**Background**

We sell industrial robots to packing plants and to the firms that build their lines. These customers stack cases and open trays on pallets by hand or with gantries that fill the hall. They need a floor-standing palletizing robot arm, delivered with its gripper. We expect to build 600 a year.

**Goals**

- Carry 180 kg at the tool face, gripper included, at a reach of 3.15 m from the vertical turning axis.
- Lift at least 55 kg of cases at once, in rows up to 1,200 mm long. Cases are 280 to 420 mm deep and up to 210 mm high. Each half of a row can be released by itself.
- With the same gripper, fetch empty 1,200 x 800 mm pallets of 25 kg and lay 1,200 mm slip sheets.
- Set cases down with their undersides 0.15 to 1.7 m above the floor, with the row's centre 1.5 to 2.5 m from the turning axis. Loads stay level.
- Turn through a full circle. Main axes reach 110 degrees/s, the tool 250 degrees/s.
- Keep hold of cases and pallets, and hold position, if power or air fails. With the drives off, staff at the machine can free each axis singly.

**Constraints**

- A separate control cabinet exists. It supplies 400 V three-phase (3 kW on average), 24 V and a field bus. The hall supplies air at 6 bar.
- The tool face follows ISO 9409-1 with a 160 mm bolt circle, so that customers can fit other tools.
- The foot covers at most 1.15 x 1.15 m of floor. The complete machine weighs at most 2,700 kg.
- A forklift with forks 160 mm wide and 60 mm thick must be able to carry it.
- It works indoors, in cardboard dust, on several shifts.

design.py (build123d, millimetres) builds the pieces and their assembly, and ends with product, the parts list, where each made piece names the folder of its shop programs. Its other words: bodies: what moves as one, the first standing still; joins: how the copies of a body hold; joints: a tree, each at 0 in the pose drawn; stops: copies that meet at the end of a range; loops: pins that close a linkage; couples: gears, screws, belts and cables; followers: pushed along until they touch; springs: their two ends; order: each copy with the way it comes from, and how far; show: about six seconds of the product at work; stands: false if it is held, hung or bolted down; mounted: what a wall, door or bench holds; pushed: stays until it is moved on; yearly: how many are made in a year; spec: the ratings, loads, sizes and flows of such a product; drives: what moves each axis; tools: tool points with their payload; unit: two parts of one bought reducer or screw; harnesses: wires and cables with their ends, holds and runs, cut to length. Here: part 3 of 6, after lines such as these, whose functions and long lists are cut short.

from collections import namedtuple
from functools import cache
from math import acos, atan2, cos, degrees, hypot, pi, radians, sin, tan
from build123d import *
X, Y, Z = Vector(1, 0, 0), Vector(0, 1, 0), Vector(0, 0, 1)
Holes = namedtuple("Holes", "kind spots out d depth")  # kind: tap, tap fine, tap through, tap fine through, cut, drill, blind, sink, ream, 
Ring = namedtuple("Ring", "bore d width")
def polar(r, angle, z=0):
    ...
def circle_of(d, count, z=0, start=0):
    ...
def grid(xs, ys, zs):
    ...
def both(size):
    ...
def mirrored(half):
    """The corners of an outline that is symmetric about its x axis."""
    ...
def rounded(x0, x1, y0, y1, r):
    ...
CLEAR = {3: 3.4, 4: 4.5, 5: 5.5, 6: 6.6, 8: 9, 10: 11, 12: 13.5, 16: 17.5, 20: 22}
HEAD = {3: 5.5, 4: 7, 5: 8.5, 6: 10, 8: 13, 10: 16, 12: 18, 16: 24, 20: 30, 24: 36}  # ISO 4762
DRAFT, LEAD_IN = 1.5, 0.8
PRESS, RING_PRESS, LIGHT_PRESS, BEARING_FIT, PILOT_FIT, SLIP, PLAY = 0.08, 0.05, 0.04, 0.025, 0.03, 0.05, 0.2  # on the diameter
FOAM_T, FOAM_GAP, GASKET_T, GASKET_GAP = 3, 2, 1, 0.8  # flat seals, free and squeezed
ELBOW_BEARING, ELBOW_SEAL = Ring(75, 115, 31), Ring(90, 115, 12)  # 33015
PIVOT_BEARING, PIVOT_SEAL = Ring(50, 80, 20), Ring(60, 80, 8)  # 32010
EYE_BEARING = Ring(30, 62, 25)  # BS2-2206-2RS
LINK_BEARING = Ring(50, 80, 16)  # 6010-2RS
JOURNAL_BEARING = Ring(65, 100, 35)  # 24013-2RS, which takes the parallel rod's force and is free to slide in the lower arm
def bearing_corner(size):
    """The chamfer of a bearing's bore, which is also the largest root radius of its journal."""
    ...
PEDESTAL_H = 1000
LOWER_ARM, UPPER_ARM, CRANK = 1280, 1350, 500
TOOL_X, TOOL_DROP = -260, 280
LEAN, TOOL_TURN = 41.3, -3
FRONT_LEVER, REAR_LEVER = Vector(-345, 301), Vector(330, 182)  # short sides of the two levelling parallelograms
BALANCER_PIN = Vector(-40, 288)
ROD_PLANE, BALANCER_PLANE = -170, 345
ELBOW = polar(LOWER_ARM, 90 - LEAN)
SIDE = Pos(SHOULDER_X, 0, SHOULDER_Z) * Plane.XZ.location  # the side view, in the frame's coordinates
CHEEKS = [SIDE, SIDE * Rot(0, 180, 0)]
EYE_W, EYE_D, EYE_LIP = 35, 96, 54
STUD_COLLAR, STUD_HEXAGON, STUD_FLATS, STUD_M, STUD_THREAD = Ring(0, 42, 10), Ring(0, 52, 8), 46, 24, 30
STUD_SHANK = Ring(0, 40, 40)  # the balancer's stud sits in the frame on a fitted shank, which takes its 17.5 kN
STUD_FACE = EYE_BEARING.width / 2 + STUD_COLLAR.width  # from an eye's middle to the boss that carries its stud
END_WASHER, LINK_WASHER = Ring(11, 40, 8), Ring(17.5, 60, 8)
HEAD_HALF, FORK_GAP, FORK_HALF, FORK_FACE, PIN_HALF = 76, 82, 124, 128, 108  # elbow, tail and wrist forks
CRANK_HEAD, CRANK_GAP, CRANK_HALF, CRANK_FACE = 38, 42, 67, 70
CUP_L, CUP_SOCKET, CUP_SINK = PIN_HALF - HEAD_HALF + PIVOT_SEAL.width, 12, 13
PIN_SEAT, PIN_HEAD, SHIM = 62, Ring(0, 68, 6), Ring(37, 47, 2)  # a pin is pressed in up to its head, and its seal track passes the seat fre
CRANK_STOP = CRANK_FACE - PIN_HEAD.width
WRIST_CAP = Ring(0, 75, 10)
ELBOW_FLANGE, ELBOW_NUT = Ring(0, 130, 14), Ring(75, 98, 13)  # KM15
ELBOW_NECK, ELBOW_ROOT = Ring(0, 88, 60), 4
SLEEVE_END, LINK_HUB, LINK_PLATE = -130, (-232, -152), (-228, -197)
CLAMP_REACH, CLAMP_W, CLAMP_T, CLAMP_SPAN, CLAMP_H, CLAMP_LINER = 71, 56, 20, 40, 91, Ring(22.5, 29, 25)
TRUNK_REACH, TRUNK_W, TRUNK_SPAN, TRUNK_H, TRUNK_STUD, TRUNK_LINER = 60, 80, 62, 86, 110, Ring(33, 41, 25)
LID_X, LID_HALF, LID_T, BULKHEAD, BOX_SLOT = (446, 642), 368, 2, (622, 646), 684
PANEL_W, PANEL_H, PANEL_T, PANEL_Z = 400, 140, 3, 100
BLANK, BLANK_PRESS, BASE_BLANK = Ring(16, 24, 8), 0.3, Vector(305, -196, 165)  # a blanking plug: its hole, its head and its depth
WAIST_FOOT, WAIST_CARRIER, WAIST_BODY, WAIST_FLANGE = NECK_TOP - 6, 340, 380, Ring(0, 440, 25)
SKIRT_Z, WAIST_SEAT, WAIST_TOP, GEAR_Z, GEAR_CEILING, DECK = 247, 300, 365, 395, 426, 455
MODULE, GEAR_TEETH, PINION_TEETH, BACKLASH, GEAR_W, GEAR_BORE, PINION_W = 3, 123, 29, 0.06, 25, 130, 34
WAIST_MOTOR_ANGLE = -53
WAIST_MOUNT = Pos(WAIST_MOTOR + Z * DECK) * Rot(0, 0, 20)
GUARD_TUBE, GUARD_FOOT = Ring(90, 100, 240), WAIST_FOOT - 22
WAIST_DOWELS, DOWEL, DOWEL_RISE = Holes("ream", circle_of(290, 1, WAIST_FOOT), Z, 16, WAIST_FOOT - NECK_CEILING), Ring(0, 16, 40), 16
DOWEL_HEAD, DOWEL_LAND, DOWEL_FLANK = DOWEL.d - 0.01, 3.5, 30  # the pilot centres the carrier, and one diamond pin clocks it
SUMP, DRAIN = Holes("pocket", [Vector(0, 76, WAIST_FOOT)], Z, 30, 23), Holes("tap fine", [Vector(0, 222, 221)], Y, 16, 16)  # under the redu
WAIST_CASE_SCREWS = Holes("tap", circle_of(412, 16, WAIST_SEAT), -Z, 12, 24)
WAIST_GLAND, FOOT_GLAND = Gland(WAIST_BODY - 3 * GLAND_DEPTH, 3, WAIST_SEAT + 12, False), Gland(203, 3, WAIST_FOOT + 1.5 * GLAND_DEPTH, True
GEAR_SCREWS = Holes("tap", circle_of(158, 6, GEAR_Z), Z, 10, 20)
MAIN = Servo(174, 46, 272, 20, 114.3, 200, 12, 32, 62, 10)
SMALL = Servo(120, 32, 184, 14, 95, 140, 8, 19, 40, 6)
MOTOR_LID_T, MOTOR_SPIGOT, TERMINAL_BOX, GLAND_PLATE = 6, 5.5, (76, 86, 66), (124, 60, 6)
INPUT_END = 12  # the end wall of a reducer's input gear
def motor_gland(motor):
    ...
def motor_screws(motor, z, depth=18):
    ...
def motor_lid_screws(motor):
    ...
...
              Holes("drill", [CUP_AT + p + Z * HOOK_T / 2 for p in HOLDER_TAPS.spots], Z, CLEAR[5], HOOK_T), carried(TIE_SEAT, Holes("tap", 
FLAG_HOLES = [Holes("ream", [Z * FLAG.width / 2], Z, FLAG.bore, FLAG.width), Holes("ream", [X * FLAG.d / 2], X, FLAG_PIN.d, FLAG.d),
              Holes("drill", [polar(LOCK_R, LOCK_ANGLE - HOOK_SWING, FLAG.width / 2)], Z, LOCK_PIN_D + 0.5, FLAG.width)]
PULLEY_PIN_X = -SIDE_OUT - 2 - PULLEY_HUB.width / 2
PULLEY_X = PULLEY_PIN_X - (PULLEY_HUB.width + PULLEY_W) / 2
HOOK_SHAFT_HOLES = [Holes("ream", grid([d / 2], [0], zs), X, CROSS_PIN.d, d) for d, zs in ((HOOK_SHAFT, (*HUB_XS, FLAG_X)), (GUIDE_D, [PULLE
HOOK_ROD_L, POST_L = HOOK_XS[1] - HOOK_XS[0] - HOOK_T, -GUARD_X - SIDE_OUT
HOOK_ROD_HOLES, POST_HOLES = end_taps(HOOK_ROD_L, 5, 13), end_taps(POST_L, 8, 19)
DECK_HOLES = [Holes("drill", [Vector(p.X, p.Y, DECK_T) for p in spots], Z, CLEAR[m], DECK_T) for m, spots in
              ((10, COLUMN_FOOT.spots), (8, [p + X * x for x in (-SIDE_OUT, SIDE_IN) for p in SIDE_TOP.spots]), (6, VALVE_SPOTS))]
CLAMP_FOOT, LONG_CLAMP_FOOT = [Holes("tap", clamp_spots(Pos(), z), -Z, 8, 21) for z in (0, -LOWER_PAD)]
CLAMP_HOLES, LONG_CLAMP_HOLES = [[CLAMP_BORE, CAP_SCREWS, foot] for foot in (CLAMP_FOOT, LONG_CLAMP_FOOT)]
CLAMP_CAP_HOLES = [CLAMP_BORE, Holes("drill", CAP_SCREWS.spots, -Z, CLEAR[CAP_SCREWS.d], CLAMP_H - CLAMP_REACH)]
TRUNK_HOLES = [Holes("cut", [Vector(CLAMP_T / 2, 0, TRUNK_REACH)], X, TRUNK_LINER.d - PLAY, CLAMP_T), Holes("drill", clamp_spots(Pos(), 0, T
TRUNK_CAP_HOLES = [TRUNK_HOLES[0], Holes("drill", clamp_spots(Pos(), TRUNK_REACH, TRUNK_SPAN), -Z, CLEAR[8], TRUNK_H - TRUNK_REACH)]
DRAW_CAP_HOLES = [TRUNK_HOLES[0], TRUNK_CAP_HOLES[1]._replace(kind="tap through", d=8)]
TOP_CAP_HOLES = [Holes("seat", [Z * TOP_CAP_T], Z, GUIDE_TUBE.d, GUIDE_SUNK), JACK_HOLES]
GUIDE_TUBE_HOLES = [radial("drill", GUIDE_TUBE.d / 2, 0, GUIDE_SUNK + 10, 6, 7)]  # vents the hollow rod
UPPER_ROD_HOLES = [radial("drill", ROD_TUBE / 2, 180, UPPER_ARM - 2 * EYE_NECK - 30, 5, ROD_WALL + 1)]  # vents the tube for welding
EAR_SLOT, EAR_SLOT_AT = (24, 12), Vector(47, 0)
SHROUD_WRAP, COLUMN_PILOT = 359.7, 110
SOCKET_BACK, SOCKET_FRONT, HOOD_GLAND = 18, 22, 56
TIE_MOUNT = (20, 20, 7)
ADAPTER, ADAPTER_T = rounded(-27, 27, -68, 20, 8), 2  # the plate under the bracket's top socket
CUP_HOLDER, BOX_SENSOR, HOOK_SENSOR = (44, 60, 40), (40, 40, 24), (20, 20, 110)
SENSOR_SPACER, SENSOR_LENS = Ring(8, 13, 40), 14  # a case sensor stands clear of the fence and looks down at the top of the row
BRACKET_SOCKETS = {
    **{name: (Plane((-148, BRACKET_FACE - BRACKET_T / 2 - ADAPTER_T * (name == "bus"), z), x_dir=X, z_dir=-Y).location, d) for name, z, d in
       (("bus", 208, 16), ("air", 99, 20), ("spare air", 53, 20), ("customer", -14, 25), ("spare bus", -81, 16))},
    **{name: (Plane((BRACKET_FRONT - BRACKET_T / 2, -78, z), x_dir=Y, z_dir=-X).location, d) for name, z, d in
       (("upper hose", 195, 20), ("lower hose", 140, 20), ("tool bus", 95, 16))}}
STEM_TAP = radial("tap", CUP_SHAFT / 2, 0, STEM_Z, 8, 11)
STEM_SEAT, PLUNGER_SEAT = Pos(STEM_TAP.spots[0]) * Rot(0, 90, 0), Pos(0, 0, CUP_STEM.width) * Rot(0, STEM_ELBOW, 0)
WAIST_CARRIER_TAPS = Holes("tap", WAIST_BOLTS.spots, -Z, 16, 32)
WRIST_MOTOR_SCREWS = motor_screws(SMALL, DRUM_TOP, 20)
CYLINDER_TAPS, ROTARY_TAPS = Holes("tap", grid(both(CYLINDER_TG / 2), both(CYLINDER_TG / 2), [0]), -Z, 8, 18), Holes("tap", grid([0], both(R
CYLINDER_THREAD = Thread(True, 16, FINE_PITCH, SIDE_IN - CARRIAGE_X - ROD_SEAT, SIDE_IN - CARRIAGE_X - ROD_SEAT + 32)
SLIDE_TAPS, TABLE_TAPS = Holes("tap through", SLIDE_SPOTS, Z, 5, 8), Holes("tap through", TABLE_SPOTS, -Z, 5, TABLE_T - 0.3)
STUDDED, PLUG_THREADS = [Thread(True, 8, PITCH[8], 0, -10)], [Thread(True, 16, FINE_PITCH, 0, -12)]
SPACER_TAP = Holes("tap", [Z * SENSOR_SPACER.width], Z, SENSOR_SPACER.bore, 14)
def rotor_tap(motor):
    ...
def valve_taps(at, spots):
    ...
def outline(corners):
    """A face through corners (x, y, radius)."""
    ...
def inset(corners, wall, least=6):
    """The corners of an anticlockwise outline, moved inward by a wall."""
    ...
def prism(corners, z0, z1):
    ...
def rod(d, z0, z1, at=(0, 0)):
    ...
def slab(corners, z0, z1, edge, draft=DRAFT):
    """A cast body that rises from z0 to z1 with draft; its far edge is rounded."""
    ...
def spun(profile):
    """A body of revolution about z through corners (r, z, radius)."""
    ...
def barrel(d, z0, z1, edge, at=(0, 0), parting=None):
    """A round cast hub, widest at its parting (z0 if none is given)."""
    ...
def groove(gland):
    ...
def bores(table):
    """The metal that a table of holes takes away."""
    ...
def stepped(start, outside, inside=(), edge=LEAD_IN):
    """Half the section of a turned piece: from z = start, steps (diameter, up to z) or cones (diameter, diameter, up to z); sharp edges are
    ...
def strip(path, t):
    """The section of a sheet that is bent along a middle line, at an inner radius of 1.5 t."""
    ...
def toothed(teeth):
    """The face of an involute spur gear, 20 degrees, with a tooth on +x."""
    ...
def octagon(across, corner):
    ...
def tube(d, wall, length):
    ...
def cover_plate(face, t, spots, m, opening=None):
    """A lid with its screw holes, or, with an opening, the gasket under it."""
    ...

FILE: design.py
def make_guard_tube():
    with BuildPart() as guard:
        revolve(stepped(0, [(GUARD_TUBE.d + PRESS, GUARD_TUBE.width)], [(GUARD_TUBE.bore, GUARD_TUBE.width)], 1.5), Axis.Z)
    return guard.part


def make_centre_gear():
    with BuildPart() as gear:
        extrude(toothed(GEAR_TEETH), GEAR_W, dir=Z)
        add(bores(GEAR_HOLES), mode=Mode.SUBTRACT)
    return gear.part


def pinion_blank(bore=MAIN.shaft):
    with BuildPart() as blank:
        revolve(stepped(0, [(MODULE * (PINION_TEETH + 2), PINION_W), (PINION_HUB, PINION_L)], [(bore, PINION_L)], 0.5), Axis.Z)
    return blank.part


def keyway(z0, z1):
    return prism(rounded(0, MAIN.shaft / 2 + KEY_RISE, -MAIN.key / 2, MAIN.key / 2, 0), z0, z1)  # DIN 6885, 10 x 8


def make_pinion():
    with BuildPart() as pinion:
        extrude(toothed(PINION_TEETH), PINION_L, dir=Z)
        add(pinion_blank(), mode=Mode.INTERSECT)
        add(keyway(0, PINION_L), mode=Mode.SUBTRACT)
    return pinion.part


def motor_cover(motor, t, opening=None):
    return cover_plate(octagon(motor.square - 4, motor.corner), t, [(p.X, p.Y) for p in motor_lid_screws(motor).spots], 5, opening)


def make_motor_lid():
    return motor_cover(MAIN, MOTOR_LID_T)


def make_motor_gasket():
    return motor_cover(MAIN, GASKET_T, Face(Wire.make_circle(motor_sizes(MAIN)[0] / 2 - 5)))


def make_wrist_motor_lid():
    return motor_cover(SMALL, MOTOR_LID_T)


def make_wrist_motor_gasket():
    return motor_cover(SMALL, GASKET_T, Face(Wire.make_circle(motor_sizes(SMALL)[0] / 2 - 5)))


def make_fork_tube():
    with BuildPart() as pocket:
        with BuildSketch(Plane.YZ):
            RectangleRounded(*FORK_TUBE[1:], FORK_CORNER)
            RectangleRounded(FORK_TUBE[1] - 2 * FORK_WALL, FORK_TUBE[2] - 2 * FORK_WALL, FORK_CORNER - FORK_WALL, mode=Mode.SUBTRACT)
        extrude(amount=FORK_TUBE[0] / 2, both=True)
        add(bores(FORK_TUBE_HOLES), mode=Mode.SUBTRACT)
    return pocket.part


def make_fork_plate():
    half, foot = FORK_TUBE[0] / 2, -FORK_TUBE[2] / 2
    bolt = FORK_BOLTS.spots[-1].X
    side = [(bolt - 30, foot, 6), (bolt - 22, FORK_TAB - 20, 12), (bolt + 22, FORK_TAB - 20, 12), (bolt + 30, foot, 6), (half, foot, 5), (half, 55, 20), (half - 34, foot + FORK_PLATE_H, 10)]
    with BuildPart() as plate:
        extrude(outline(side + [(-x, y, r) for x, y, r in side[::-1]]), FORK_PLATE_T)
        add(bores(FORK_PLATE_HOLES), mode=Mode.SUBTRACT)
    return plate.part


def make_fork_lip():
    with BuildPart() as lip:
        extrude(outline([(-130, 0), (-130, -10, 4), (0, -75, 280), (130, -10, 4), (130, 0)]), FORK_LIP_T)
    return lip.part


def make_fork_stop():
    w, h, t = FORK_STOP
    with BuildPart() as stop:
        extrude(Plane.YZ * outline(rounded(*both(w / 2), 0, h, 8)), t)
    return stop.part


def board_cover(t, opening=None):
    return cover_plate(outline(rounded(*both(BOARD_HALF + 18), -77, 80, 10)), t, [(p.Y, p.Z - BOARD_Z) for p in BOARD_LID_SCREWS.spots], 6, opening)


def make_board_lid():
    return board_cover(LID_T)


def make_board_gasket():
    return board_cover(FOAM_T, outline(BOARD_OPENING))


def make_measurement_board():
    with BuildPart() as board:
        with BuildSketch():
            Rectangle(*BOARD)
        extrude(amount=BOARD_T)
        with Locations(*BOARD_SPOTS, *[CELL_AT + X * x for x in CELL_PEGS]):
            Hole(1.6)
    return board.part


def make_grommet():
    with BuildPart() as grommet:
        with BuildSketch():
            SlotOverall(OVAL[0] + 1, OVAL[1] + 1)
            Circle(GROMMET_BORE / 2, mode=Mode.SUBTRACT)
            Rectangle(SLIT, OVAL[1], align=(Align.CENTER, Align.MAX), mode=Mode.SUBTRACT)
        extrude(amount=GROMMET_T)
    return grommet.part


def make_cable_flap():
    with BuildPart() as flap:
        with BuildSketch():
            RectangleRounded(*FLAP[:2], 4)
            Circle(GROMMET_BORE / 2 + 4, mode=Mode.SUBTRACT)
            Rectangle(SLIT, FLAP[1], align=(Align.CENTER, Align.MIN), mode=Mode.SUBTRACT)
        extrude(amount=FLAP[2])
    return flap.part


def make_board_grommet():
    with BuildPart() as grommet:
        with BuildSketch():
            RectangleRounded(ENTRY[0] + 1, ENTRY[1] + 1, 16.5)
            with Locations(*ENTRY_HOLES):
                Circle(ENTRY_BORE / 2, mode=Mode.SUBTRACT)
                Rectangle(ENTRY[0], SLIT, align=(Align.MAX, Align.CENTER), mode=Mode.SUBTRACT)
        extrude(amount=ENTRY_T)
    return grommet.part


def clamp_half(corners, holes):
    with BuildPart() as half:
        extrude(Plane.YZ * outline(corners), CLAMP_T / 2, both=True)
        add(bores(holes), mode=Mode.SUBTRACT)
    return half.part


def make_harness_clamp():
    return clamp_half(rounded(*both(CLAMP_W / 2), 0, CLAMP_REACH, 0), CLAMP_HOLES)


def make_long_clamp():
    return clamp_half(rounded(*both(CLAMP_W / 2), -LOWER_PAD, CLAMP_REACH, 0), LONG_CLAMP_HOLES)


def make_hand_cover():
    with BuildPart() as cover:
        add(cover_plate(outline(inset(HAND_PAD, 3)), HAND_COVER_T, [(p.X, p.Y) for p in HAND_SCREWS.spots], HAND_SCREWS.d))
        with Locations(*CLAMP_FOOT.spots):
            Hole(CLEAR[CLAMP_FOOT.d] / 2)
    return cover.part


def liner(size):
    with BuildPart() as piece:
        with BuildSketch():
            Circle(size.d / 2)
            Circle(size.bore / 2, mode=Mode.SUBTRACT)
            Rectangle(SLIT, size.d, align=(Align.CENTER, Align.MIN), mode=Mode.SUBTRACT)
        extrude(amount=size.width / 2, both=True)
    return piece.part


def make_clamp_liner():
    return liner(CLAMP_LINER)


def make_trunk_liner():
    return liner(TRUNK_LINER)


def make_clamp_cap():
    return clamp_half(rounded(*both(CLAMP_W / 2), CLAMP_REACH, CLAMP_H, 0), CLAMP_CAP_HOLES)


def make_trunk_clamp():
    return clamp_half(rounded(*both(TRUNK_W / 2), 0, TRUNK_REACH, 0), TRUNK_HOLES)


def make_trunk_cap():
    return clamp_half(rounded(*both(TRUNK_W / 2), TRUNK_REACH, TRUNK_H, 0), TRUNK_CAP_HOLES)


def make_draw_cap():
    return clamp_half(rounded(*both(TRUNK_W / 2), TRUNK_REACH, TRUNK_H, 0), DRAW_CAP_HOLES)


# ================================================================ shafts, pins and rods
def make_shoulder_journal():
    with BuildPart() as journal:
        revolve(stepped(CRANK_PARTING - JOURNAL_SEAT.width, [(JOURNAL_SEAT.d + PRESS, LOWER_RIGHT), (JOURNAL_BEARING.bore + BEARING_FIT, LOWER_RIGHT + JOURNAL_BEARING.width)]), Axis.Z)
    return journal.part


def make_elbow_shaft():
    """The balancer pulls on its overhung end, so each step on that side has a root radius."""
    seat, track, flange, collar = HEAD_HALF - ELBOW_SEAL.width, ELBOW_SEAL.bore - SLIP, FORK_FACE + ELBOW_FLANGE.width, BALANCER_PLANE - EYE_BEARING.width / 2
    with BuildPart() as shaft:
        revolve(stepped(SHAFT_ENDS[0], [(LINK_BEARING.bore, LINK_HUB[1]), (PIVOT_SEAL.bore, LINK_HUB[1] + 4), (ELBOW_BEARING.bore, seat), (track, FORK_FACE), (ELBOW_FLANGE.d, flange),
                                        (ELBOW_NECK.d, flange + ELBOW_NECK.width), (ELBOW_NECK.d - 4, 60, BALANCER_PLANE - STUD_FACE), (STUD_COLLAR.d, collar), (EYE_BEARING.bore, SHAFT_ENDS[1])]), Axis.Z)
        for d, z, r in ((ELBOW_BEARING.bore, seat, bearing_corner(ELBOW_BEARING)), (track, FORK_FACE, LEAD_IN), (ELBOW_NECK.d, flange, ELBOW_ROOT),
                        (STUD_COLLAR.d, BALANCER_PLANE - STUD_FACE, ELBOW_ROOT), (EYE_BEARING.bore, collar, bearing_corner(EYE_BEARING))):
            fillet(shaft.edges().filter_by(GeomType.CIRCLE).sort_by(lambda edge: hypot(edge.radius - d / 2, edge.arc_center.Z - z))[0], r)
        add(bores(ELBOW_SHAFT_HOLES), mode=Mode.SUBTRACT)
    return shaft.part


def ring(size, edge=0.5):
    with BuildPart() as piece:
        revolve(stepped(0, [(size.d, size.width)], [(size.bore, size.width)], edge), Axis.Z)
    return piece.part


def make_elbow_sleeve():
    return ring(Ring(ELBOW_BEARING.bore + SLIP, ELBOW_SEAL.bore - SLIP, -SLEEVE_END - HEAD_HALF + ELBOW_SEAL.width), LEAD_IN)


def pivot_pin(head, gap, stop):
    start, end = pin_ends(head, stop)
    with BuildPart() as pin:
        revolve(stepped(start, [(PIVOT_BEARING.bore, head - PIVOT_SEAL.width), (PIVOT_SEAL.bore - SLIP, gap), (PIN_SEAT + PRESS, stop), (PIN_HEAD.d, end)]), Axis.Z)
        add(bores(pin_holes(head, stop)), mode=Mode.SUBTRACT)
    return pin.part


def make_long_pin():
    return pivot_pin(HEAD_HALF, FORK_GAP, PIN_HALF)


def make_short_pin():
    return pivot_pin(CRANK_HEAD, CRANK_GAP, CRANK_STOP)


def make_pin_cup():
    """Its screw draws it tight on a shim at the pin's end; the shim sets the preload of the two bearings."""
    with BuildPart() as cup:
        revolve(stepped(0, [(PIVOT_SEAL.bore - SLIP, CUP_L)], [(PIVOT_BEARING.bore + SLIP, CUP_SOCKET), (CLEAR[12], CUP_L - CUP_SINK), (22, CUP_L)]), Axis.Z)
    return cup.part


def stud_blank(shank):
    fitted = [(STUD_SHANK.d - 0.01, 0)] if shank else []
    with BuildPart() as blank:
        revolve(stepped(-shank - STUD_THREAD, [(STUD_M, -shank - 6), (STUD_M - 4.4, -shank), *fitted, (STUD_HEXAGON.d, STUD_HEXAGON.width),
                                               (STUD_COLLAR.d, STUD_COLLAR.width), (EYE_BEARING.bore, STUD_END)]), Axis.Z)
        add(bores(STUD_HOLES), mode=Mode.SUBTRACT)
    return blank.part


def stud(shank):
    with BuildPart() as piece:
        add(stud_blank(shank))
        with BuildSketch():
            RegularPolygon(STUD_FLATS / 2, 6, major_radius=False)
        extrude(amount=shank + STUD_THREAD + STUD_END, both=True, mode=Mode.INTERSECT)
    return piece.part


def make_stud():
    return stud(0)


def make_balancer_stud():
    return stud(STUD_SHANK.width)


def make_end_washer():
    return ring(END_WASHER, LEAD_IN)


def make_link_spacer():
    return ring(Ring(LINK_BEARING.bore + PLAY, 60, LINK_HUB[1] - LINK_HUB[0] - 2 * LINK_BEARING.width), LEAD_IN)


def make_link_washer():
    return ring(LINK_WASHER, LEAD_IN)


def make_rod_eye():
    r = EYE_D / 2
    with BuildPart() as eye:
        extrude(outline(mirrored([(-r, -r, r - 1), (20, -r, r - 1), (49, -20, 20), (EYE_NECK, -20, 0)])), EYE_W / 2, both=True)
        add(bores(EYE_HOLES), mode=Mode.SUBTRACT)
    return eye.part


def make_upper_rod():
    with BuildPart() as piece:
        add(tube(ROD_TUBE, ROD_WALL, UPPER_ARM - 2 * EYE_NECK))
        add(bores(UPPER_ROD_HOLES), mode=Mode.SUBTRACT)
    return piece.part


def make_lower_rod():
    return tube(ROD_TUBE, ROD_WALL, LOWER_ARM - 2 * EYE_NECK)


# ================================================================ balancer
def make_balancer_can():
    return tube(CAN_D, CAN_WALL, CAN_L)


def can_cap(t, pilots=(), inside=()):
    with BuildPart() as cap:
        revolve(stepped(0, [(CAN_D, CAP_LIP), (CAN_D - 2 * CAN_WALL - 0.1, t), *pilots], inside, 1.5), Axis.Z)
    return cap.part


def make_top_cap():
    with BuildPart() as cap:
        add(can_cap(TOP_CAP_T))
        add(bores(TOP_CAP_HOLES), mode=Mode.SUBTRACT)
    return cap.part


def make_rod_cap():
    length = ROD_CAP_T + 2 * SPRING_STEP
    return can_cap(ROD_CAP_T, [(SPRING_PILOT, length - SPRING_STEP), (SPRING_GUIDE.d, length)], [(CAP_BUSH.d, length)])


def make_balancer_ear():
    with BuildPart() as ear:
        extrude(outline(EAR), EYE_W / 2, both=True)
        add(bores(EYE_HOLES), mode=Mode.SUBTRACT)
        with BuildSketch(), Locations(EAR_SLOT_AT):
            SlotOverall(*EAR_SLOT, rotation=90)
        extrude(amount=EYE_W / 2, both=True, mode=Mode.SUBTRACT)
    return ear.part


def make_balancer_eye():
    with BuildPart() as eye:
        extrude(outline(BALANCER_EYE), EYE_W / 2, both=True)
        add(bores([*EYE_HOLES, EYE_COVER_SCREWS]), mode=Mode.SUBTRACT)
    return eye.part


def make_eye_cover():
    with BuildPart() as cover:
        add(ring(EYE_COVER, 0))
        with Locations(*[(p.X, p.Y) for p in EYE_COVER_SCREWS.spots]):
            Hole(CLEAR[4] / 2)
    return cover.part


def make_eye_shank():
    with BuildPart() as shank:
        revolve(stepped(0, [(PISTON_ROD.d, SHANK_L), (ROD_THREAD.d - 3, SHANK_L + 5), (ROD_THREAD.d, SHANK_L + ROD_THREAD.width)]), Axis.Z)
    return shank.part


def make_piston_rod():
    length = PISTON_ROD.width
    with BuildPart() as piece:
        revolve(stepped(0, [(PISTON_ROD.d, length)], [(ROD_THREAD.d, PISTON_ROD_THREADS[0].end + 6), (PISTON_ROD.bore, length - PISTON_BUSH.width), (PISTON_BUSH.d, length)]), Axis.Z)
    return piece.part


def make_piston():
    with BuildPart() as piston:
        revolve(stepped(-SPRING_STEP, [(SPRING_PILOT, 0), (PISTON.d, PISTON.width)], [(PISTON_ROD.d + SLIP, PISTON.width)], 1.5), Axis.Z)
    return piston.part


def make_spring_guide():
    return ring(SPRING_GUIDE, 3)


def make_guide_tube():
    with BuildPart() as guide:
        add(ring(GUIDE_TUBE, LEAD_IN))
        add(bores(GUIDE_TUBE_HOLES), mode=Mode.SUBTRACT)
    return guide.part


def make_outer_spring():
    return tube(*OUTER_SPRING[:2], OUTER_FITTED)


def make_inner_spring():
    return tube(*INNER_SPRING[:2], INNER_FITTED)


# ================================================================ wrist and gripper
def make_turning_disc():
    with BuildPart() as disc:
        revolve(stepped(0, [(DISC.d, DISC.width)], [(TOOL_PILOT, DISC.width)]), Axis.Z)
        add(bores(DISC_HOLES), mode=Mode.SUBTRACT)
    return disc.part


def make_wrist_bracket():
    tab, web, face, back = BRACKET_FEET
    bend = 2 * BRACKET_T
    with BuildPart() as bracket:
        extrude(Pos(0, 0, face) * strip(BRACKET_PATH, BRACKET_T), BRACKET_TOP - face)
        add([prism(rounded(BRACKET_WEB - bend, 0, -200, 200, 0), face, web), prism(rounded(-300, BRACKET_FRONT + bend, -200, 200, 0), face, back),
             prism(rounded(-300, 0, BRACKET_PATH[0][1] - bend, 200, 0), face, tab)], mode=Mode.SUBTRACT)
        add([at * rod(d + 0.5, -BRACKET_T - ADAPTER_T, 0) for at, d in BRACKET_SOCKETS.values()] + bores([BRACKET_HOLE]), mode=Mode.SUBTRACT)
        add([TOOL_AXIS.inverse() * rod(CLEAR[8], p.Z, p.Z + BRACKET_T, p) for p in BRACKET_SCREWS.spots], mode=Mode.SUBTRACT)
    return bracket.part


def make_socket_adapter():
    with BuildPart() as adapter:
        extrude(outline(ADAPTER), ADAPTER_T)
        Hole(BRACKET_SOCKETS["bus"][1] / 2 + 0.25)
    return adapter.part


def make_shroud():
    with BuildPart() as shroud:
        with BuildSketch(Plane.YZ):
            with Locations((-(SHROUD_D - SHROUD_T) / 2, sum(SHROUD_Z) / 2)):
                Rectangle(SHROUD_T, SHROUD_Z[1] - SHROUD_Z[0])
        revolve(axis=Axis.Z, revolution_arc=SHROUD_WRAP)
    return shroud.part


def make_shroud_floor():
    with BuildPart() as floor:
        add(ring(Ring(SWIVEL.d + 10, SHROUD_D - 2 * SHROUD_T - 0.2, SHROUD_T), 0))
        with Locations(*[(p.X, p.Y) for p in SHROUD_SCREWS.spots]):
            Hole(CLEAR[6] / 2)
    return floor.part


def make_column():
    top = -SWIVEL.width
    with BuildPart() as column:
        revolve(stepped(DECK_Z, [(COLUMN_D, top - COLUMN_FLANGE), (SWIVEL.d, top), (COLUMN_PILOT - SLIP, top + 4)], [(COLUMN_BORE, top + 4)]), Axis.Z)
        add(bores(COLUMN_HOLES), mode=Mode.SUBTRACT)
    return column.part


def make_deck():
    with BuildPart() as deck:
        with BuildSketch():
            RectangleRounded(2 * SIDE_OUT, 2 * DECK_HALF, 8)
            with Locations((185, 0)):
                RectangleRounded(150, 200, 30, mode=Mode.SUBTRACT)
            with Locations(*HOSE_WAYS):
                Circle(HOSE_WAY_D / 2, mode=Mode.SUBTRACT)
        extrude(amount=DECK_T)
        add(bores(DECK_HOLES), mode=Mode.SUBTRACT)
    return deck.part


def side_plate(holes):
    with BuildPart() as plate:
        extrude(Plane.YZ * outline(rounded(-SIDE_HALF, SIDE_HALF, *SIDE_Z, 8)), SIDE_T)
        add(bores(holes), mode=Mode.SUBTRACT)
    return plate.part


def make_front_side_plate():
    return side_plate(FRONT_SIDE_HOLES)


def make_rear_side_plate():
    return side_plate(REAR_SIDE_HOLES)


def make_cross_beam():
    with BuildPart() as beam:
        with BuildSketch():
            Rectangle(*CROSS_BEAM)
        extrude(amount=2 * SIDE_IN)
        add(bores(CROSS_BEAM_HOLES), mode=Mode.SUBTRACT)
    return beam.part


def tapped_bar(d, length, holes):
    with BuildPart() as bar:
        with BuildSketch():
            Circle(d / 2)
        extrude(amount=length)
        add(bores(holes), mode=Mode.SUBTRACT)
    return bar.part


def make_guide_shaft():
    return tapped_bar(GUIDE_D, 2 * SIDE_IN, SPAN_HOLES)


def make_hook_rod():
    return tapped_bar(HOOK_ROD_D, HOOK_ROD_L, HOOK_ROD_HOLES)


def make_guard_post():
    return tapped_bar(GUARD_POST, POST_L, POST_HOLES)


def make_carriage():
    with BuildPart() as carriage:
        with BuildSketch(Plane.XY.offset(CARRIAGE_FOOT - GUIDE_Z)), Locations((sum(CARRIAGE_ENDS) / 2, 0)):
            Rectangle(*CARRIAGE[:2])
        extrude(amount=CARRIAGE[2])
        with Locations((ROD_SEAT, 0)):
            Box(CARRIAGE[0], NOSE_WAY, 2 * CARRIAGE[2], align=(Align.MIN, Align.CENTER, Align.CENTER), mode=Mode.SUBTRACT)
        add(bores(CARRIAGE_HOLES), mode=Mode.SUBTRACT)
    return carriage.part


def make_jaw():
    with BuildPart() as jaw:
        extrude(Plane.XZ * strip(JAW_PATH, JAW_T), JAW_L / 2, both=True)
        add(bores(JAW_HOLES), mode=Mode.SUBTRACT)
    return jaw.part


def make_fence():
    with BuildPart() as fence:
        extrude(Plane.XZ * strip(FENCE_PATH, JAW_T), FENCE_L / 2, both=True)
        with Locations(*[p + Vector(SIDE_IN, y, FENCE_Z[1]) for y in GUIDE_YS for p in HANGER_FOOT.spots]):
            Hole(CLEAR[8] / 2, JAW_T)
    return fence.part


def make_fence_pad():
    with BuildPart() as pad:
        with BuildSketch():
            RectangleRounded(*FENCE_PAD[:2], 5)
        extrude(amount=FENCE_PAD[2])
    return pad.part


def make_jaw_rib():
    with BuildPart() as rib:
        extrude(Plane.XZ * outline(JAW_RIB), JAW_RIB_T / 2, both=True)
        add(bores(JAW_RIB_HOLES), mode=Mode.SUBTRACT)
    return rib.part


def make_hanger():
    with BuildPart() as hanger:
        Box(*HANGER, align=(Align.MAX, Align.CENTER, Align.MIN))
        add(bores(HANGER_HOLES), mode=Mode.SUBTRACT)
    return hanger.part


def make_shelf():
    with BuildPart() as shelf:
        with BuildSketch():
            Rectangle(*SHELF[:2])
        extrude(amount=SHELF[2])
        add(bores(SHELF_HOLES), mode=Mode.SUBTRACT)
    return shelf.part


def make_claw():
    with BuildPart() as claw:
        with BuildSketch():
            RectangleRounded(*CLAW[:2], 8)
        extrude(amount=CLAW[2])
        with Locations(Pos(CLAW[0] / 2, 0, CLAW_EDGE) * Rot(0, CLAW_BEVEL, 0)):
            Box(CLAW[0], CLAW[1], 2 * CLAW[2], align=(Align.CENTER, Align.CENTER, Align.MIN), mode=Mode.SUBTRACT)
        add(bores(CLAW_HOLES), mode=Mode.SUBTRACT)
    return claw.part


def make_hook():
    with BuildPart() as hook:
        extrude(outline(HOOK), HOOK_T / 2, both=True)
        add(bores(HOOK_HOLES), mode=Mode.SUBTRACT)
    return hook.part


def make_hook_hub():
    with BuildPart() as hub:
        add(ring(HOOK_HUB, LEAD_IN))
        add(bores(HOOK_HUB_HOLES), mode=Mode.SUBTRACT)
    return hub.part


def make_hook_flag():
    with BuildPart() as flag:
        with BuildSketch() as lobes:
            Circle(FLAG.d / 2)
            for a in (FLAG_ANGLE, FLAG_ANGLE - HOOK_SWING):
                Rectangle(FLAG_REACH, FLAG_W, rotation=a, align=(Align.MIN, Align.CENTER))
            Rectangle(LOCK_R + LOCK_ARM_W / 2, LOCK_ARM_W, rotation=LOCK_ANGLE - HOOK_SWING, align=(Align.MIN, Align.CENTER))
            fillet([v for v in lobes.vertices() if abs(v.Y) > 1], 4)
        extrude(amount=FLAG.width / 2, both=True)
        add(bores(FLAG_HOLES), mode=Mode.SUBTRACT)
    return flag.part

def make_hook_shaft():
    with BuildPart() as shaft:
        revolve(stepped(PULLEY_X - PULLEY_W / 2, [(GUIDE_D - 0.02, -SIDE_IN + 0.3), (HOOK_SHAFT, SIDE_IN - 0.3), (GUIDE_D - 0.02, SIDE_OUT + 12)]), Axis.Z)
        add(bores(HOOK_SHAFT_HOLES), mode=Mode.SUBTRACT)
    return shaft.part


def make_tie_bar():
    with BuildPart() as bar:
        with BuildSketch():
            RectangleRounded(*TIE_BAR[:2], 4)
        extrude(amount=TIE_BAR[2])
        with GridLocations(HOOK_XS[1] - HOOK_XS[0], 0, 2, 1):
            Hole(CLEAR[6] / 2)
    return bar.part


def make_guard():
    with BuildPart() as guard:
        extrude(outline(rounded(-SIDE_HALF, SIDE_HALF, *GUARD_Z, 20)), GUARD_T)
        with Locations(*GUARD_SPOTS):
            Hole(CLEAR[8] / 2)
    return guard.part


# ================================================================ bought parts
@cache
def make_screw(m, length, sunk=False):
    top = 0 if sunk else m
    head = [(m / 2, -0.62 * m), (1.12 * m, 0)] if sunk else [(m / 2, 0), (HEAD[m] / 2, 0), (HEAD[m] / 2, 0.9 * m), (HEAD[m] / 2 - 0.1 * m, m)]
    with BuildPart() as screw:
        add(spun([(0, -length), (m / 2 - 0.5, -length), (m / 2, 0.5 - length), *head, (0, top)]))
        with BuildSketch(Plane.XY.offset(top)):
            RegularPolygon((0.3 if sunk else 0.4) * m, 6, major_radius=False)
        extrude(amount=-m / 2, mode=Mode.SUBTRACT)
    return screw.part


@cache
def make_bearing(size, inner):
    """The inner ring with its rollers, or the outer ring."""
    a, b, w = size.bore / 2, (size.d + (0 if size == JOURNAL_BEARING else BEARING_FIT)) / 2, size.width
    low, high, race, c = a + 0.35 * (b - a), a + 0.65 * (b - a), a + 0.8 * (b - a), bearing_corner(size)
    with BuildPart() as bearing:
        if inner:
            add(spun([(a, c), (a + c, 0), (low, 0), (low, 0.2 * w), (race, 0.2 * w), (race, 0.8 * w), (low, 0.8 * w), (low, w), (a + c, w), (a, w - c)]))
        else:
            add(spun([(b, 0), (b, w), (high, w), (high, 0.8 * w + 0.03), (race + 0.02, 0.8 * w + 0.03), (race + 0.02, 0.2 * w - 0.03), (high, 0.2 * w - 0.03), (high, 0)]))
    return bearing.part


def make_o_ring(d, cord):
    with BuildPart() as seal:
        Torus(d / 2, cord / 2)
    return seal.part


def make_plug():
    with BuildPart() as plug:
        revolve(stepped(-12, [(16, 0), (21, 4)]), Axis.Z)
        with BuildSketch(Plane.XY.offset(4)):
            RegularPolygon(4, 6, major_radius=False)
        extrude(amount=-7, mode=Mode.SUBTRACT)
    return plug.part


def make_drain_plug():
    with BuildPart() as plug:
        revolve(stepped(-12, [(16, 0), (21, 3)]), Axis.Z)
        with BuildSketch():
            RegularPolygon(8.5, 6, major_radius=False)
        extrude(amount=9)
    return plug.part


def make_set_screw(m, length):
    with BuildPart() as screw:
        revolve(stepped(-length, [(m, 0)]), Axis.Z)
        with BuildSketch():
            RegularPolygon(m / 4, 6, major_radius=False)
        extrude(amount=-m / 2, mode=Mode.SUBTRACT)
    return screw.part


def make_blanking_plug():
    with BuildPart() as plug:
        revolve(stepped(-BLANK.width, [(BLANK.bore + BLANK_PRESS, 0), (BLANK.d, 2)], edge=0.5), Axis.Z)
    return plug.part


def make_buffer():
    length, w, h = BUFFER
    with BuildPart() as block:
        add(slab(rounded(*both(length / 2), *both(w / 2), 6), 0, h, 2))
        add([tool for p in BUFFER_SCREWS.spots for tool in (rod(CLEAR[6], 0, h, p), rod(13, BUFFER_FOOT, h, p))], mode=Mode.SUBTRACT)
    return block.part


def make_release_station():
    """Each button lies sunk in a guard collar."""
    length, w, h = STATION
    with BuildPart() as station:
        add(slab(rounded(*both(length / 2), *both(w / 2), 6), 0, h, 2))
        add([Pos(x, 0, h) * spun([(0, 0), (10, 0), (10, 7), (8, 7), (8, 1), (7, 1), (7, 4), (0, 4)]) for x in BUTTONS])
        add([rod(CLEAR[5], 0, h, p) for p in STATION_SCREWS.spots], mode=Mode.SUBTRACT)
    return station.part


def tight_ring(size):
    return ring(size._replace(d=size.d + RING_PRESS))


def make_wrist_cap():
    return ring(WRIST_CAP._replace(d=WRIST_CAP.d + PRESS), 1.5)


def make_lifting_insert():
    with BuildPart() as insert:
        revolve(stepped(-20, [(CLEAR[20] - PLAY, 0), (46, 4)], [(16, 4)]), Axis.Z)
    return insert.part


def motor_sizes(motor):
    """Stator's outer diameter, journal, bearing and its width, and where the rear shield begins."""
    return round(0.86 * motor.square), motor.shaft + 3, round(0.41 * motor.square), motor.flange - 4, round(0.6 * motor.length)


def gland_plate(motor):
    """A diamond plate on two screws carries the two angled sockets."""
    (w, h, t), (power, signal) = GLAND_PLATE, motor_sockets(motor)
    face = Plane((0, 2 - motor.square / 2, power.Z + 15), x_dir=X, z_dir=-Y)
    with BuildPart() as plate:
        add(face.location * slab([(w / 2, 0, 10), (0, h / 2, 20), (-w / 2, 0, 10), (0, -h / 2, 20)], -2, t, 1.5))
        add([face.location * rod(HEAD[5], t, t + 5, (x, 0)) for x in both(w / 2 - 22)])
        for mouth, d in ((power, 27), (signal, 18)):
            add([face.location * rod(d - 3, t, face.origin.Y - mouth.Y, (mouth.X, 0)), barrel(d, mouth.Z, face.origin.Z + d / 2 + 2, 4, mouth)])
    return plate.part


def terminal_box(motor):
    """A box with a lid; both sockets are in its floor."""
    mouth, seam = motor_sockets(motor)[0], motor.length - 20
    plan = rounded(*both(TERMINAL_BOX[0] / 2), mouth.Y - 14, 8 - motor.square / 2, 6)
    with BuildPart() as box:
        add([prism(plan, mouth.Z, seam), prism(inset(plan, 1, 5), seam, seam + 1), prism(plan, seam + 1, motor.length - 6)])
    return box.part


def make_motor_housing(motor):
    room, journal, bearing, width, shield = motor_sizes(motor)
    with BuildPart() as housing:
        extrude(octagon(motor.square, 10), motor.flange)
        extrude(octagon(motor.square - 8, motor.corner - 2), shield)
        extrude(Pos(0, 0, shield) * octagon(motor.square - 4, motor.corner), motor.length - shield)
        add(rod(motor.pilot - PILOT_FIT, -MOTOR_SPIGOT, 0).cut(groove(motor_gland(motor))))
        add(gland_plate(motor) if motor is MAIN else terminal_box(motor))
        add([rod(d, shield, shield + h, (x, 0)) for x in both(motor.square / 2 - 2) for d, h in ((13, 2 * width), (HEAD[5], 2 * width + 5))])  # lugs and screws of the end cover
        revolve(stepped(-MOTOR_SPIGOT, [(journal + 1, 4), (bearing, motor.flange), (room, shield), (bearing, shield + width), (room - 10, motor.length)], edge=0), Axis.Z, mode=Mode.SUBTRACT)
        add([rod(CLEAR[motor.screw], 0, motor.flange, p) for p in motor_screws(motor, 0).spots] + bores([motor_lid_screws(motor)]), mode=Mode.SUBTRACT)
    return housing.part


def make_motor_stator(motor):
    room, _, _, _, shield = motor_sizes(motor)
    with BuildPart() as stator:
        revolve(stepped(motor.flange + 4, [(room - 16, motor.flange + 22), (room, shield - 22), (room - 16, shield - 4)], [(motor.square / 2, shield - 4)], 3), Axis.Z)
    return stator.part


def make_motor_bearing(motor):
    _, journal, bearing, width, _ = motor_sizes(motor)
    return ring(Ring(journal + SLIP, bearing, width))


def make_motor_brake(motor):
    room, journal, _, width, shield = motor_sizes(motor)
    with BuildPart() as brake:
        revolve(stepped(shield + width, [(room - 10, shield + 2.5 * width), (room - 30, shield + 3.5 * width)], [(journal + 0.4, shield + 3.5 * width)]), Axis.Z)
    return brake.part


def make_motor_resolver(motor):
    _, journal, bearing, width, shield = motor_sizes(motor)
    with BuildPart() as resolver:
        revolve(stepped(shield + 3.5 * width, [(bearing, motor.length - 18)], [(journal + 0.4, motor.length - 18)]), Axis.Z)
    return resolver.part


def make_motor_rotor(motor):
    _, journal, _, _, shield = motor_sizes(motor)
    with BuildPart() as rotor:
        revolve(stepped(-motor.reach, [(motor.shaft, -6), (journal, motor.flange + 0.1), (journal + 8, motor.flange + 22), (motor.square / 2 - 2, shield - 22),
                                       (journal + 8, shield - 0.1), (journal, motor.length - 20)], edge=0.5), Axis.Z)
        add(prism(rounded(0, motor.shaft / 2 + 0.3 * motor.key, -motor.key / 2, motor.key / 2, 0), 4 - motor.reach, -10))
        add(bores([rotor_tap(motor)]), mode=Mode.SUBTRACT)
    return rotor.part


def make_input_gear(motor):
    """The reducer's input shaft. It is keyed on the motor's, and a screw draws it tight on that shaft's end."""
    with BuildPart() as gear:
        revolve(stepped(-motor.reach - INPUT_END, [(motor.shaft + 18, -6)], [(CLEAR[motor.key], -motor.reach), (motor.shaft, -6)]), Axis.Z)
        add(prism(rounded(0, motor.shaft / 2 + 0.33 * motor.key, -motor.key / 2, motor.key / 2, 0), -motor.reach, 0), mode=Mode.SUBTRACT)
    return gear.part


def input_room(motor, face):
    """The room in a carrier for the input gear and the head of its screw."""
    return rod(motor.shaft + 18.1, face - motor.reach - INPUT_END - motor.key - 3, face)


def make_shoulder_case():
    top = CASE_SEAT + CASE_FLANGE.width
    with BuildPart() as case:
        revolve(stepped(HUB_RIM + 8, [(CASE_D - PILOT_FIT, CASE_SEAT), (CASE_FLANGE.d - PILOT_FIT, top)], [(CARRIER_D + 0.1, 240), (CARRIER_D + 24.1, 295), (CARRIER_D + 0.1, top)]), Axis.Z)
        add([groove(CASE_GLAND), *[rod(CLEAR[12], CASE_SEAT, top, p) for p in CASE_SCREWS.spots]], mode=Mode.SUBTRACT)
    return case.part


def make_shoulder_carrier():
    """Output flange, the two cycloidal discs, and the three planet gears on their crankshafts."""
    with BuildPart() as carrier:
        revolve(stepped(HUB_FACE, [(CARRIER_D - PILOT_FIT, 240.1), (CARRIER_D + 24, 266), (CARRIER_D - 30, 269), (CARRIER_D + 24, 294.9), (CARRIER_D - SLIP, CARRIER_END)]), Axis.Z)
        for p in circle_of(156, 3, 0, 30):
            add([rod(36, CARRIER_END, CARRIER_END + 3, p), rod(105, CARRIER_END + 3, CARRIER_END + 18, p)])
        add([groove(CARRIER_GLAND), *[rod(CLEAR[16], HUB_FACE, CARRIER_END, p) for p in CARRIER_SPOTS]], mode=Mode.SUBTRACT)
        add(input_room(MAIN, CHEEK_FACE + COVER_SEAT), mode=Mode.SUBTRACT)
    return carrier.part


def make_waist_case():
    with BuildPart() as case:
        revolve(stepped(262, [(WAIST_BODY, WAIST_SEAT - WAIST_FLANGE.width), (WAIST_FLANGE.d, WAIST_SEAT), (WAIST_BODY - PILOT_FIT, WAIST_TOP)],
                        [(WAIST_CARRIER - 19.9, 290), (WAIST_CARRIER + 0.1, 340), (WAIST_CARRIER - 19.9, WAIST_TOP)]), Axis.Z)
        add([groove(WAIST_GLAND), *[rod(CLEAR[12], 0, WAIST_SEAT, p) for p in WAIST_CASE_SCREWS.spots]], mode=Mode.SUBTRACT)
    return case.part


def make_waist_carrier():
    with BuildPart() as carrier:
        revolve(stepped(WAIST_FOOT, [(WAIST_CARRIER - PILOT_FIT, 260), (WAIST_CARRIER - 20, 290.1), (WAIST_CARRIER, 313), (WAIST_CARRIER - 50, 317), (WAIST_CARRIER, 339.9), (WAIST_CARRIER - 20, WAIST_TOP)],
                        [(110, 334.9), (190.1, 350.1), (180.1, WAIST_TOP)]), Axis.Z)
        add([groove(FOOT_GLAND), *bores([WAIST_CARRIER_TAPS]), rod(20, WAIST_FOOT, WAIST_TOP, SUMP.spots[0])], mode=Mode.SUBTRACT)
        add([rod(DOWEL.d + PRESS, WAIST_FOOT, WAIST_FOOT + DOWEL_RISE + 2, p) for p in WAIST_DOWELS.spots], mode=Mode.SUBTRACT)
    return carrier.part


def make_waist_dowel():
    """Its head is relieved toward the waist axis and away from it."""
    slope = tan(radians(DOWEL_FLANK))
    half = (DOWEL_LAND + DOWEL.d * slope) / 2
    with BuildPart() as dowel:
        revolve(stepped(0, [(DOWEL.d + BEARING_FIT, DOWEL.width - DOWEL_RISE), (DOWEL_HEAD, DOWEL.width)], edge=1), Axis.Z)
        with BuildSketch(Plane.XY.offset(DOWEL.width)):
            Circle(DOWEL.d)
            Polygon((half, 0), (0, half / slope), (-half, 0), (0, -half / slope), mode=Mode.SUBTRACT)
        extrude(amount=-DOWEL_RISE, mode=Mode.SUBTRACT)
    return dowel.part


def make_waist_input():
    with BuildPart() as gear:
        revolve(stepped(335, [(190, 350), (180, GEAR_Z), (GEAR_BORE - SLIP, GEAR_Z + 10)], [(110, GEAR_Z + 10)]), Axis.Z)
        add(bores([GEAR_SCREWS]), mode=Mode.SUBTRACT)
    return gear.part


def make_wrist_case():
    foot = DRUM_FOOT - WRIST_CASE.width
    with BuildPart() as case:
        revolve(stepped(foot, [(WRIST_CASE.d, DRUM_FOOT), (WRIST_PILOT - SLIP, DRUM_TOP)], [(WRIST_CASE.bore + 0.1, foot + 12), (WRIST_CASE.bore + 10.1, foot + 30), (130.1, -165), (50, DRUM_TOP - 6), (SMALL.pilot, DRUM_TOP)], 2), Axis.Z)
        add([tool for p in WRIST_CASE_SCREWS.spots for tool in (rod(CLEAR[8], foot, DRUM_FOOT, p), rod(15, foot, foot + 9, p))], mode=Mode.SUBTRACT)
        add(bores([WRIST_MOTOR_SCREWS]), mode=Mode.SUBTRACT)
    return case.part


def make_wrist_carrier():
    foot, face = DRUM_FOOT - WRIST_CASE.width, DISC.width - TOOL_DROP
    with BuildPart() as carrier:
        revolve(stepped(face - 6, [(TOOL_PILOT - SLIP, face), (WRIST_CASE.bore, foot + 12.1), (WRIST_CASE.bore + 10, foot + 29.9), (130, -166)]), Axis.Z)
        add([input_room(SMALL, DRUM_TOP), *bores([DISC_SCREWS])], mode=Mode.SUBTRACT)
    return carrier.part


def make_socket(d, elbow=None, insert=0):
    """A panel socket or bulkhead fitting; its collar lies on z = 0."""
    with BuildPart() as socket:
        revolve(stepped(-SOCKET_BACK, [(d, 0), (d + 10, 5), (d + 1, SOCKET_FRONT)]), Axis.Z)
        add(rod(d - 4, SOCKET_FRONT - 10, SOCKET_FRONT).cut(rod(d - 8, 0, SOCKET_FRONT)), mode=Mode.SUBTRACT)
        if elbow:
            add(rod(elbow.stem, -SOCKET_BACK, elbow.depth + 2 - SOCKET_BACK), mode=Mode.SUBTRACT)
        if insert:
            add(rod(insert, -SOCKET_BACK, 0))  # it carries the contacts
    return socket.part


def make_elbow(size, grip=0):
    with BuildPart() as piece:
        revolve(stepped(-size.depth, [(size.stem + grip, 0), (size.d, size.rise + size.d / 2)]), Axis.Z)
        with BuildSketch(Plane.YZ), Locations((0, size.rise)):
            Circle(size.d / 2 - 1)
        extrude(amount=size.leg)
        add(rod(size.bore, -size.depth, 2), mode=Mode.SUBTRACT)
    return piece.part


def make_nut(bore, flats, height):
    with BuildPart() as nut:
        with BuildSketch():
            RegularPolygon(flats / 2, 6, major_radius=False)
            Circle(bore / 2, mode=Mode.SUBTRACT)
        extrude(amount=height)
    return nut.part


def make_tie_mount():
    w, length, h = TIE_MOUNT
    with BuildPart() as mount:
        add([prism(rounded(*both(w / 2), *both(length / 2), 2), 0, 2), prism(rounded(-7, 7, -4, 4, 1), 0, h)])
        add(prism(rounded(-4, 4, *both(length), 0), 2, h - 2), mode=Mode.SUBTRACT)
    return mount.part


def make_hood():
    with BuildPart() as hood:
        add(slab(rounded(-33, 33, -24, 24, 8), 5, 62, 7, draft=3))
        add(rod(BRACKET_SOCKETS["customer"][1] + 1, 5, SOCKET_FRONT), mode=Mode.SUBTRACT)
        add(Pos(0, 0, 40) * Rot(0, 90, 0) * rod(20, 25, HOOD_GLAND))
    return hood.part


def make_swivel_rotor():
    with BuildPart() as rotor:
        revolve(stepped(-SWIVEL.width, [(SWIVEL.d, -70), (SWIVEL.d + 10, -50), (SWIVEL.d, 0), (TOOL_PILOT - SLIP, 6)], [(COLUMN_PILOT, 5 - SWIVEL.width), (70, 6)]), Axis.Z)
        add([tool for p in TOOL_SCREWS.spots for tool in (rod(CLEAR[12], -SWIVEL_GRIP, 0, p), rod(20, -SWIVEL.width, -SWIVEL_GRIP, p))] + bores([COLUMN_SCREWS]), mode=Mode.SUBTRACT)
        add(rod(TOOL_DOWEL.d - 0.02, 0, 10, TOOL_DOWEL.spots[0]))
    return rotor.part


def make_swivel_stator():
    stay = STAY_SCREWS.spots[0]
    with BuildPart() as stator:
        revolve(stepped(STATOR_Z[0], [(STATOR_D, STATOR_Z[1])], [(SWIVEL.d + 0.1, -70.1), (SWIVEL.d + 10.1, -49.9), (SWIVEL.d + 0.1, STATOR_Z[1])]), Axis.Z)
        add(prism(rounded(stay.X - 8, stay.X, -26, 26, 2), STATOR_Z[1], TOOL_DROP + stay.Z + 14))  # torque stay
        add(bores([SHROUD_SCREWS, Holes("drill", [p + Z * TOOL_DROP for p in STAY_SCREWS.spots], X, CLEAR[8], 8)]), mode=Mode.SUBTRACT)
    return stator.part


def make_valves(size, at, spots):
    """A manifold with its row of solenoid valves."""
    w, length, h = size
    with BuildPart() as valves:
        add(prism(rounded(-w / 2, w / 2, -length / 2, length / 2, 4), 0, h / 2))
        with Locations((0, 0, 0.75 * h)), GridLocations(0, 25, 1, int(length // 25)):
            Box(w - 6, 23, h / 2)
        add(bores([valve_taps(at, spots)]), mode=Mode.SUBTRACT)
    return valves.part


def make_throttle_bar():
    length, w, h = THROTTLE_BAR
    with BuildPart() as bar:
        add(prism(rounded(-length / 2, length / 2, -w / 2, w / 2, 2), 0, h))
        add([Pos(x, -w / 2, h - 16) * Rot(90, 0, 0) * spun([(0, 0), (11, 0), (11, 9), (6, 9), (6, 20, 2), (0, 20)]) for x in THROTTLES])
        add([rod(CLEAR[6], 0, h, (x, 0)) for x in both(length / 2 - 7)], mode=Mode.SUBTRACT)
    return bar.part


def make_cylinder():
    with BuildPart() as cylinder:
        for z0, z1, r in ((0, 30, 5), (30, CYLINDER_L - 30, 14), (CYLINDER_L - 30, CYLINDER_L, 5)):
            add(prism(rounded(*both(CYLINDER_W / 2), *both(CYLINDER_W / 2), r), z0, z1))
        add(rod(CYLINDER_NOSE.d, -CYLINDER_HEEL, CYLINDER_L + CYLINDER_NOSE.width))
        add([rod(CYLINDER_BORE, CYLINDER_L - 55 - CLAMP_STROKE, CYLINDER_L - 30), rod(CYLINDER_ROD + 0.1, CYLINDER_L - 30, CYLINDER_L + CYLINDER_NOSE.width), *bores([CYLINDER_TAPS])], mode=Mode.SUBTRACT)
    return cylinder.part


def make_cylinder_rod():
    with BuildPart() as piece:
        revolve(stepped(CYLINDER_L - 55, [(CYLINDER_BORE - 0.1, CYLINDER_L - 30), (CYLINDER_ROD, CYLINDER_THREAD.start), (CYLINDER_THREAD.d, CYLINDER_THREAD.end)], edge=0.4), Axis.Z)
        with Locations(*grid(both((ROD_FLATS[0] + CYLINDER_ROD) / 2), [0], [CYLINDER_THREAD.start - ROD_FLATS[1] / 2])):
            Box(CYLINDER_ROD, CYLINDER_ROD, ROD_FLATS[1], mode=Mode.SUBTRACT)
    return piece.part


def make_rotary():
    with BuildPart() as body:
        revolve(stepped(0, [(ROTARY.d, ROTARY.width)], edge=2), Axis.Z)
        add([rod(GUIDE_D + 0.1, 0, 20), rod(40.1, 19.9, 50.1), *bores([ROTARY_TAPS])], mode=Mode.SUBTRACT)
    return body.part


def make_hook_lock():
    with BuildPart() as body:
        revolve(stepped(-LOCK_BODY.width, [(LOCK_BODY.d, 0), (LOCK_M, SIDE_T)]), Axis.Z)
        add([rod(LOCK_PISTON.d + SLIP, LOCK_PISTON_Z, LOCK_PISTON_Z + LOCK_PISTON.width + LOCK_STROKE), rod(LOCK_PIN_D + SLIP, LOCK_PISTON_Z, SIDE_T)], mode=Mode.SUBTRACT)
    return body.part


def make_lock_pin():
    with BuildPart() as pin:
        revolve(stepped(LOCK_PISTON_Z, [(LOCK_PISTON.d, LOCK_PISTON_Z + LOCK_PISTON.width), (LOCK_PIN_D, SIDE_T)], edge=1.5), Axis.Z)
    return pin.part


def cross_hole(z):
    return Pos(0, 0, z) * Rot(0, 90, 0) * rod(CROSS_PIN.d, -50, 50)


def make_rotary_shaft():
    with BuildPart() as shaft:
        revolve(stepped(PULLEY_X + SIDE_IN - PULLEY_W / 2, [(GUIDE_D - 0.02, 20), (40, 50)]), Axis.Z)
        add(cross_hole(PULLEY_PIN_X + SIDE_IN), mode=Mode.SUBTRACT)
    return shaft.part


def make_pulley(d, side):
    """The two pulleys of a belt have their flanges on opposite sides."""
    half = PULLEY_W / 2
    rim = [(d, half - 1.5), (d + 7, half)] if side > 0 else [(d + 7, 1.5 - half), (d, half)]
    with BuildPart() as pulley:
        revolve(stepped(-half, [*rim, (PULLEY_HUB.d, half + PULLEY_HUB.width)], [(PULLEY_HUB.bore, half + PULLEY_HUB.width)], 0.4), Axis.Z)
        add(cross_hole(PULLEY_PIN_X - PULLEY_X), mode=Mode.SUBTRACT)
    return pulley.part


def make_belt():
    span = hypot(HOOK_Y - ROTARY_Y, HOOK_Z - GUIDE_Z)
    wrap = degrees(acos((HOOK_PULLEY - DRIVE_PULLEY) / 2 / span))
    with BuildPart() as belt:
        with BuildSketch():
            for t, mode in ((BELT[1], Mode.ADD), (0, Mode.SUBTRACT)):
                with BuildLine():
                    large = ThreePointArc(*[polar(HOOK_PULLEY / 2 + t, a) for a in (wrap, 180, -wrap)])
                    small = ThreePointArc(*[X * span + polar(DRIVE_PULLEY / 2 + t, a) for a in (-wrap, 0, wrap)])
                    Line(large @ 1, small @ 0)
                    Line(small @ 1, large @ 0)
                make_face(mode=mode)
        extrude(amount=BELT[0] / 2, both=True)
    return belt.part


def slide_tenon(travel=0, play=0):
    return [prism(rounded(-40, -5 + travel, -half - play, half + play, 0), z0 - play, z1 + play) for half, z0, z1 in ((14, -SLIDE[2] - 1, -12), (18, -12, -9.5))]


def make_slide():
    with BuildPart() as body:
        Box(*SLIDE[:2], SLIDE[2] - 0.1, align=(Align.CENTER, Align.CENTER, Align.MAX))
        add(slide_tenon(CLAW_STROKE, SLIP) + bores([SLIDE_TAPS]), mode=Mode.SUBTRACT)
    return body.part


def make_slide_table():
    with BuildPart() as table:
        add([prism(rounded(-SLIDE[0] / 2, 0, *both(SLIDE[1] / 2), 2), -SLIDE[2] - TABLE_T, -SLIDE[2]), *slide_tenon()])
        add(bores([TABLE_TAPS]), mode=Mode.SUBTRACT)
    return table.part


def make_studded(w, length, h):
    """A sensor on its own M8 stud."""
    with BuildPart() as body:
        add([slab(rounded(*both(w / 2), *both(length / 2), 8), 0, h, 3), rod(8, -10, 0)])
    return body.part


def make_box_sensor():
    w, length, h = BOX_SENSOR
    with BuildPart() as sensor:
        add(make_studded(w, length, h))
        with BuildSketch(Plane.XZ), Locations((0, h / 2)):
            Circle(SENSOR_LENS / 2)
        extrude(amount=length / 2 + 0.5)
    return sensor.part


def make_sensor_spacer():
    with BuildPart() as spacer:
        with BuildSketch():
            RegularPolygon(SENSOR_SPACER.d / 2, 6, major_radius=False)
        extrude(amount=SENSOR_SPACER.width)
        add(rod(SENSOR_SPACER.bore, STUDDED[0].end, 0))
        add(bores([SPACER_TAP]), mode=Mode.SUBTRACT)
    return spacer.part


def make_cup_swivel():
    w, length, h = CUP_HOLDER
    with BuildPart() as body:
        add(slab(rounded(*both(w / 2), *both(length / 2), 8), 0, h, 3))
        add([rod(CUP_SHAFT + SLIP, 30, h), rod(32.1, 11.9, 30.1), *bores([HOLDER_TAPS])], mode=Mode.SUBTRACT)
    return body.part


def make_cup_shaft():
    with BuildPart() as shaft:
        revolve(stepped(12, [(32, 30), (CUP_SHAFT, STEM_Z + 10)]), Axis.Z)
        add(bores([STEM_TAP]), mode=Mode.SUBTRACT)
    return shaft.part


def make_cup_stem():
    bore, d, length = CUP_STEM
    with BuildPart() as stem:
        revolve(stepped(-10, [(8, 0), (d, length)], edge=0.5), Axis.Z)
        with Locations((0, 0, length)):
            Sphere(0.75 * d)
        add(PLUNGER_SEAT * Solid.revolve(stepped(0, [(d, CUP_PLUNGER - 70), (18, CUP_PLUNGER - 10), (d, CUP_PLUNGER)], edge=0.5), 360, Axis.Z))
        add([rod(bore, -10, length + 1), PLUNGER_SEAT * rod(bore + 1, -1, CUP_PLUNGER)], mode=Mode.SUBTRACT)
    return stem.part


def make_suction_cup():
    with BuildPart() as cup:
        add(spun([(5.8, 0), (12, 0), (12, 10), (22, 16, 2), (14, 23, 1), (25, 34), (23, 35), (11, 23), (18, 16), (5.8, 10)]))
    return cup.part


# ================================================================ where everything stands
AT_BASE = Pos(0, 0, PEDESTAL_H)
AT_SHOULDER = AT_BASE * SIDE
AT_CHEEKS = [AT_BASE * at for at in CHEEKS]
AT_LOWER = AT_SHOULDER * Rot(0, 0, 90 - LEAN)
AT_ELBOW = AT_SHOULDER * Pos(ELBOW)
AT_WRIST = AT_ELBOW * Pos(-UPPER_ARM, 0)
AT_TOOL = AT_WRIST * TOOL_AXIS
AT_STATOR = AT_TOOL * Pos(0, 0, -TOOL_DROP)
AT_FLANGE = AT_STATOR * Rot(0, 0, TOOL_TURN)
AT_CRANK_PIN, AT_TAIL = AT_SHOULDER * Pos(CRANK, 0), AT_ELBOW * Pos(CRANK, 0)
FLIP = Rot(180, 0, 0)
BALANCER_TURN = Rot(0, 0, degrees(atan2(ELBOW.Y - BALANCER_PIN.Y, ELBOW.X - BALANCER_PIN.X)))
AT_EYE = AT_SHOULDER * Pos(BALANCER_PIN + Z * BALANCER_PLANE) * BALANCER_TURN
AT_EAR = AT_ELBOW * Pos(0, 0, BALANCER_PLANE) * BALANCER_TURN
AT_BALANCER = AT_EYE * Rot(0, 90, 0)
AT_TOP_CAP = AT_BALANCER * FLIP * Pos(0, 0, -CAN_END - CAP_LIP)
LOWER_EYES = [at * Pos(REAR_LEVER + Z * ROD_PLANE) * Rot(0, 0, a - LEAN) for at, a in ((AT_SHOULDER, 90), (AT_ELBOW, 270))]
UPPER_EYES = [at * Pos(FRONT_LEVER + Z * ROD_PLANE) * turn for at, turn in ((AT_ELBOW, Rot(0, 0, 180)), (AT_WRIST, FLIP))]
AT_PANEL = AT_BASE * Plane((BULKHEAD[1] + FOAM_GAP, 0, PANEL_Z), x_dir=Y, z_dir=X).location
AT_BOARD = AT_BASE * BOARD_SEAT
AT_MOTORS = [AT_BASE * WAIST_MOUNT, *[at * Pos(0, 0, CHEEK_FACE + COVER_SEAT) for at in AT_CHEEKS]]
AT_PINION = AT_BASE * Pos(WAIST_MOUNT.position) * Rot(0, 0, WAIST_MOTOR_ANGLE)
AT_GEAR = AT_BASE * Rot(0, 0, WAIST_MOTOR_ANGLE)
AT_WRIST_MOTOR = AT_TOOL * Pos(0, 0, DRUM_TOP)
AT_FORKS = [AT_BASE * at for at in FORK_PLACES]
AT_CLAMPS = [*[AT_LOWER * at for at in LOWER_CLAMPS], *[AT_ELBOW * at for at in UPPER_CLAMPS], AT_WRIST * WRIST_CLAMP, AT_BASE * HUB_CLAMP]
AT_GROMMETS = [AT_SHOULDER * Pos(OVAL_AT) * turn * Pos(0, 0, CHEEK_FACE - GROMMET_T) for turn in (Pos(), FLIP)]
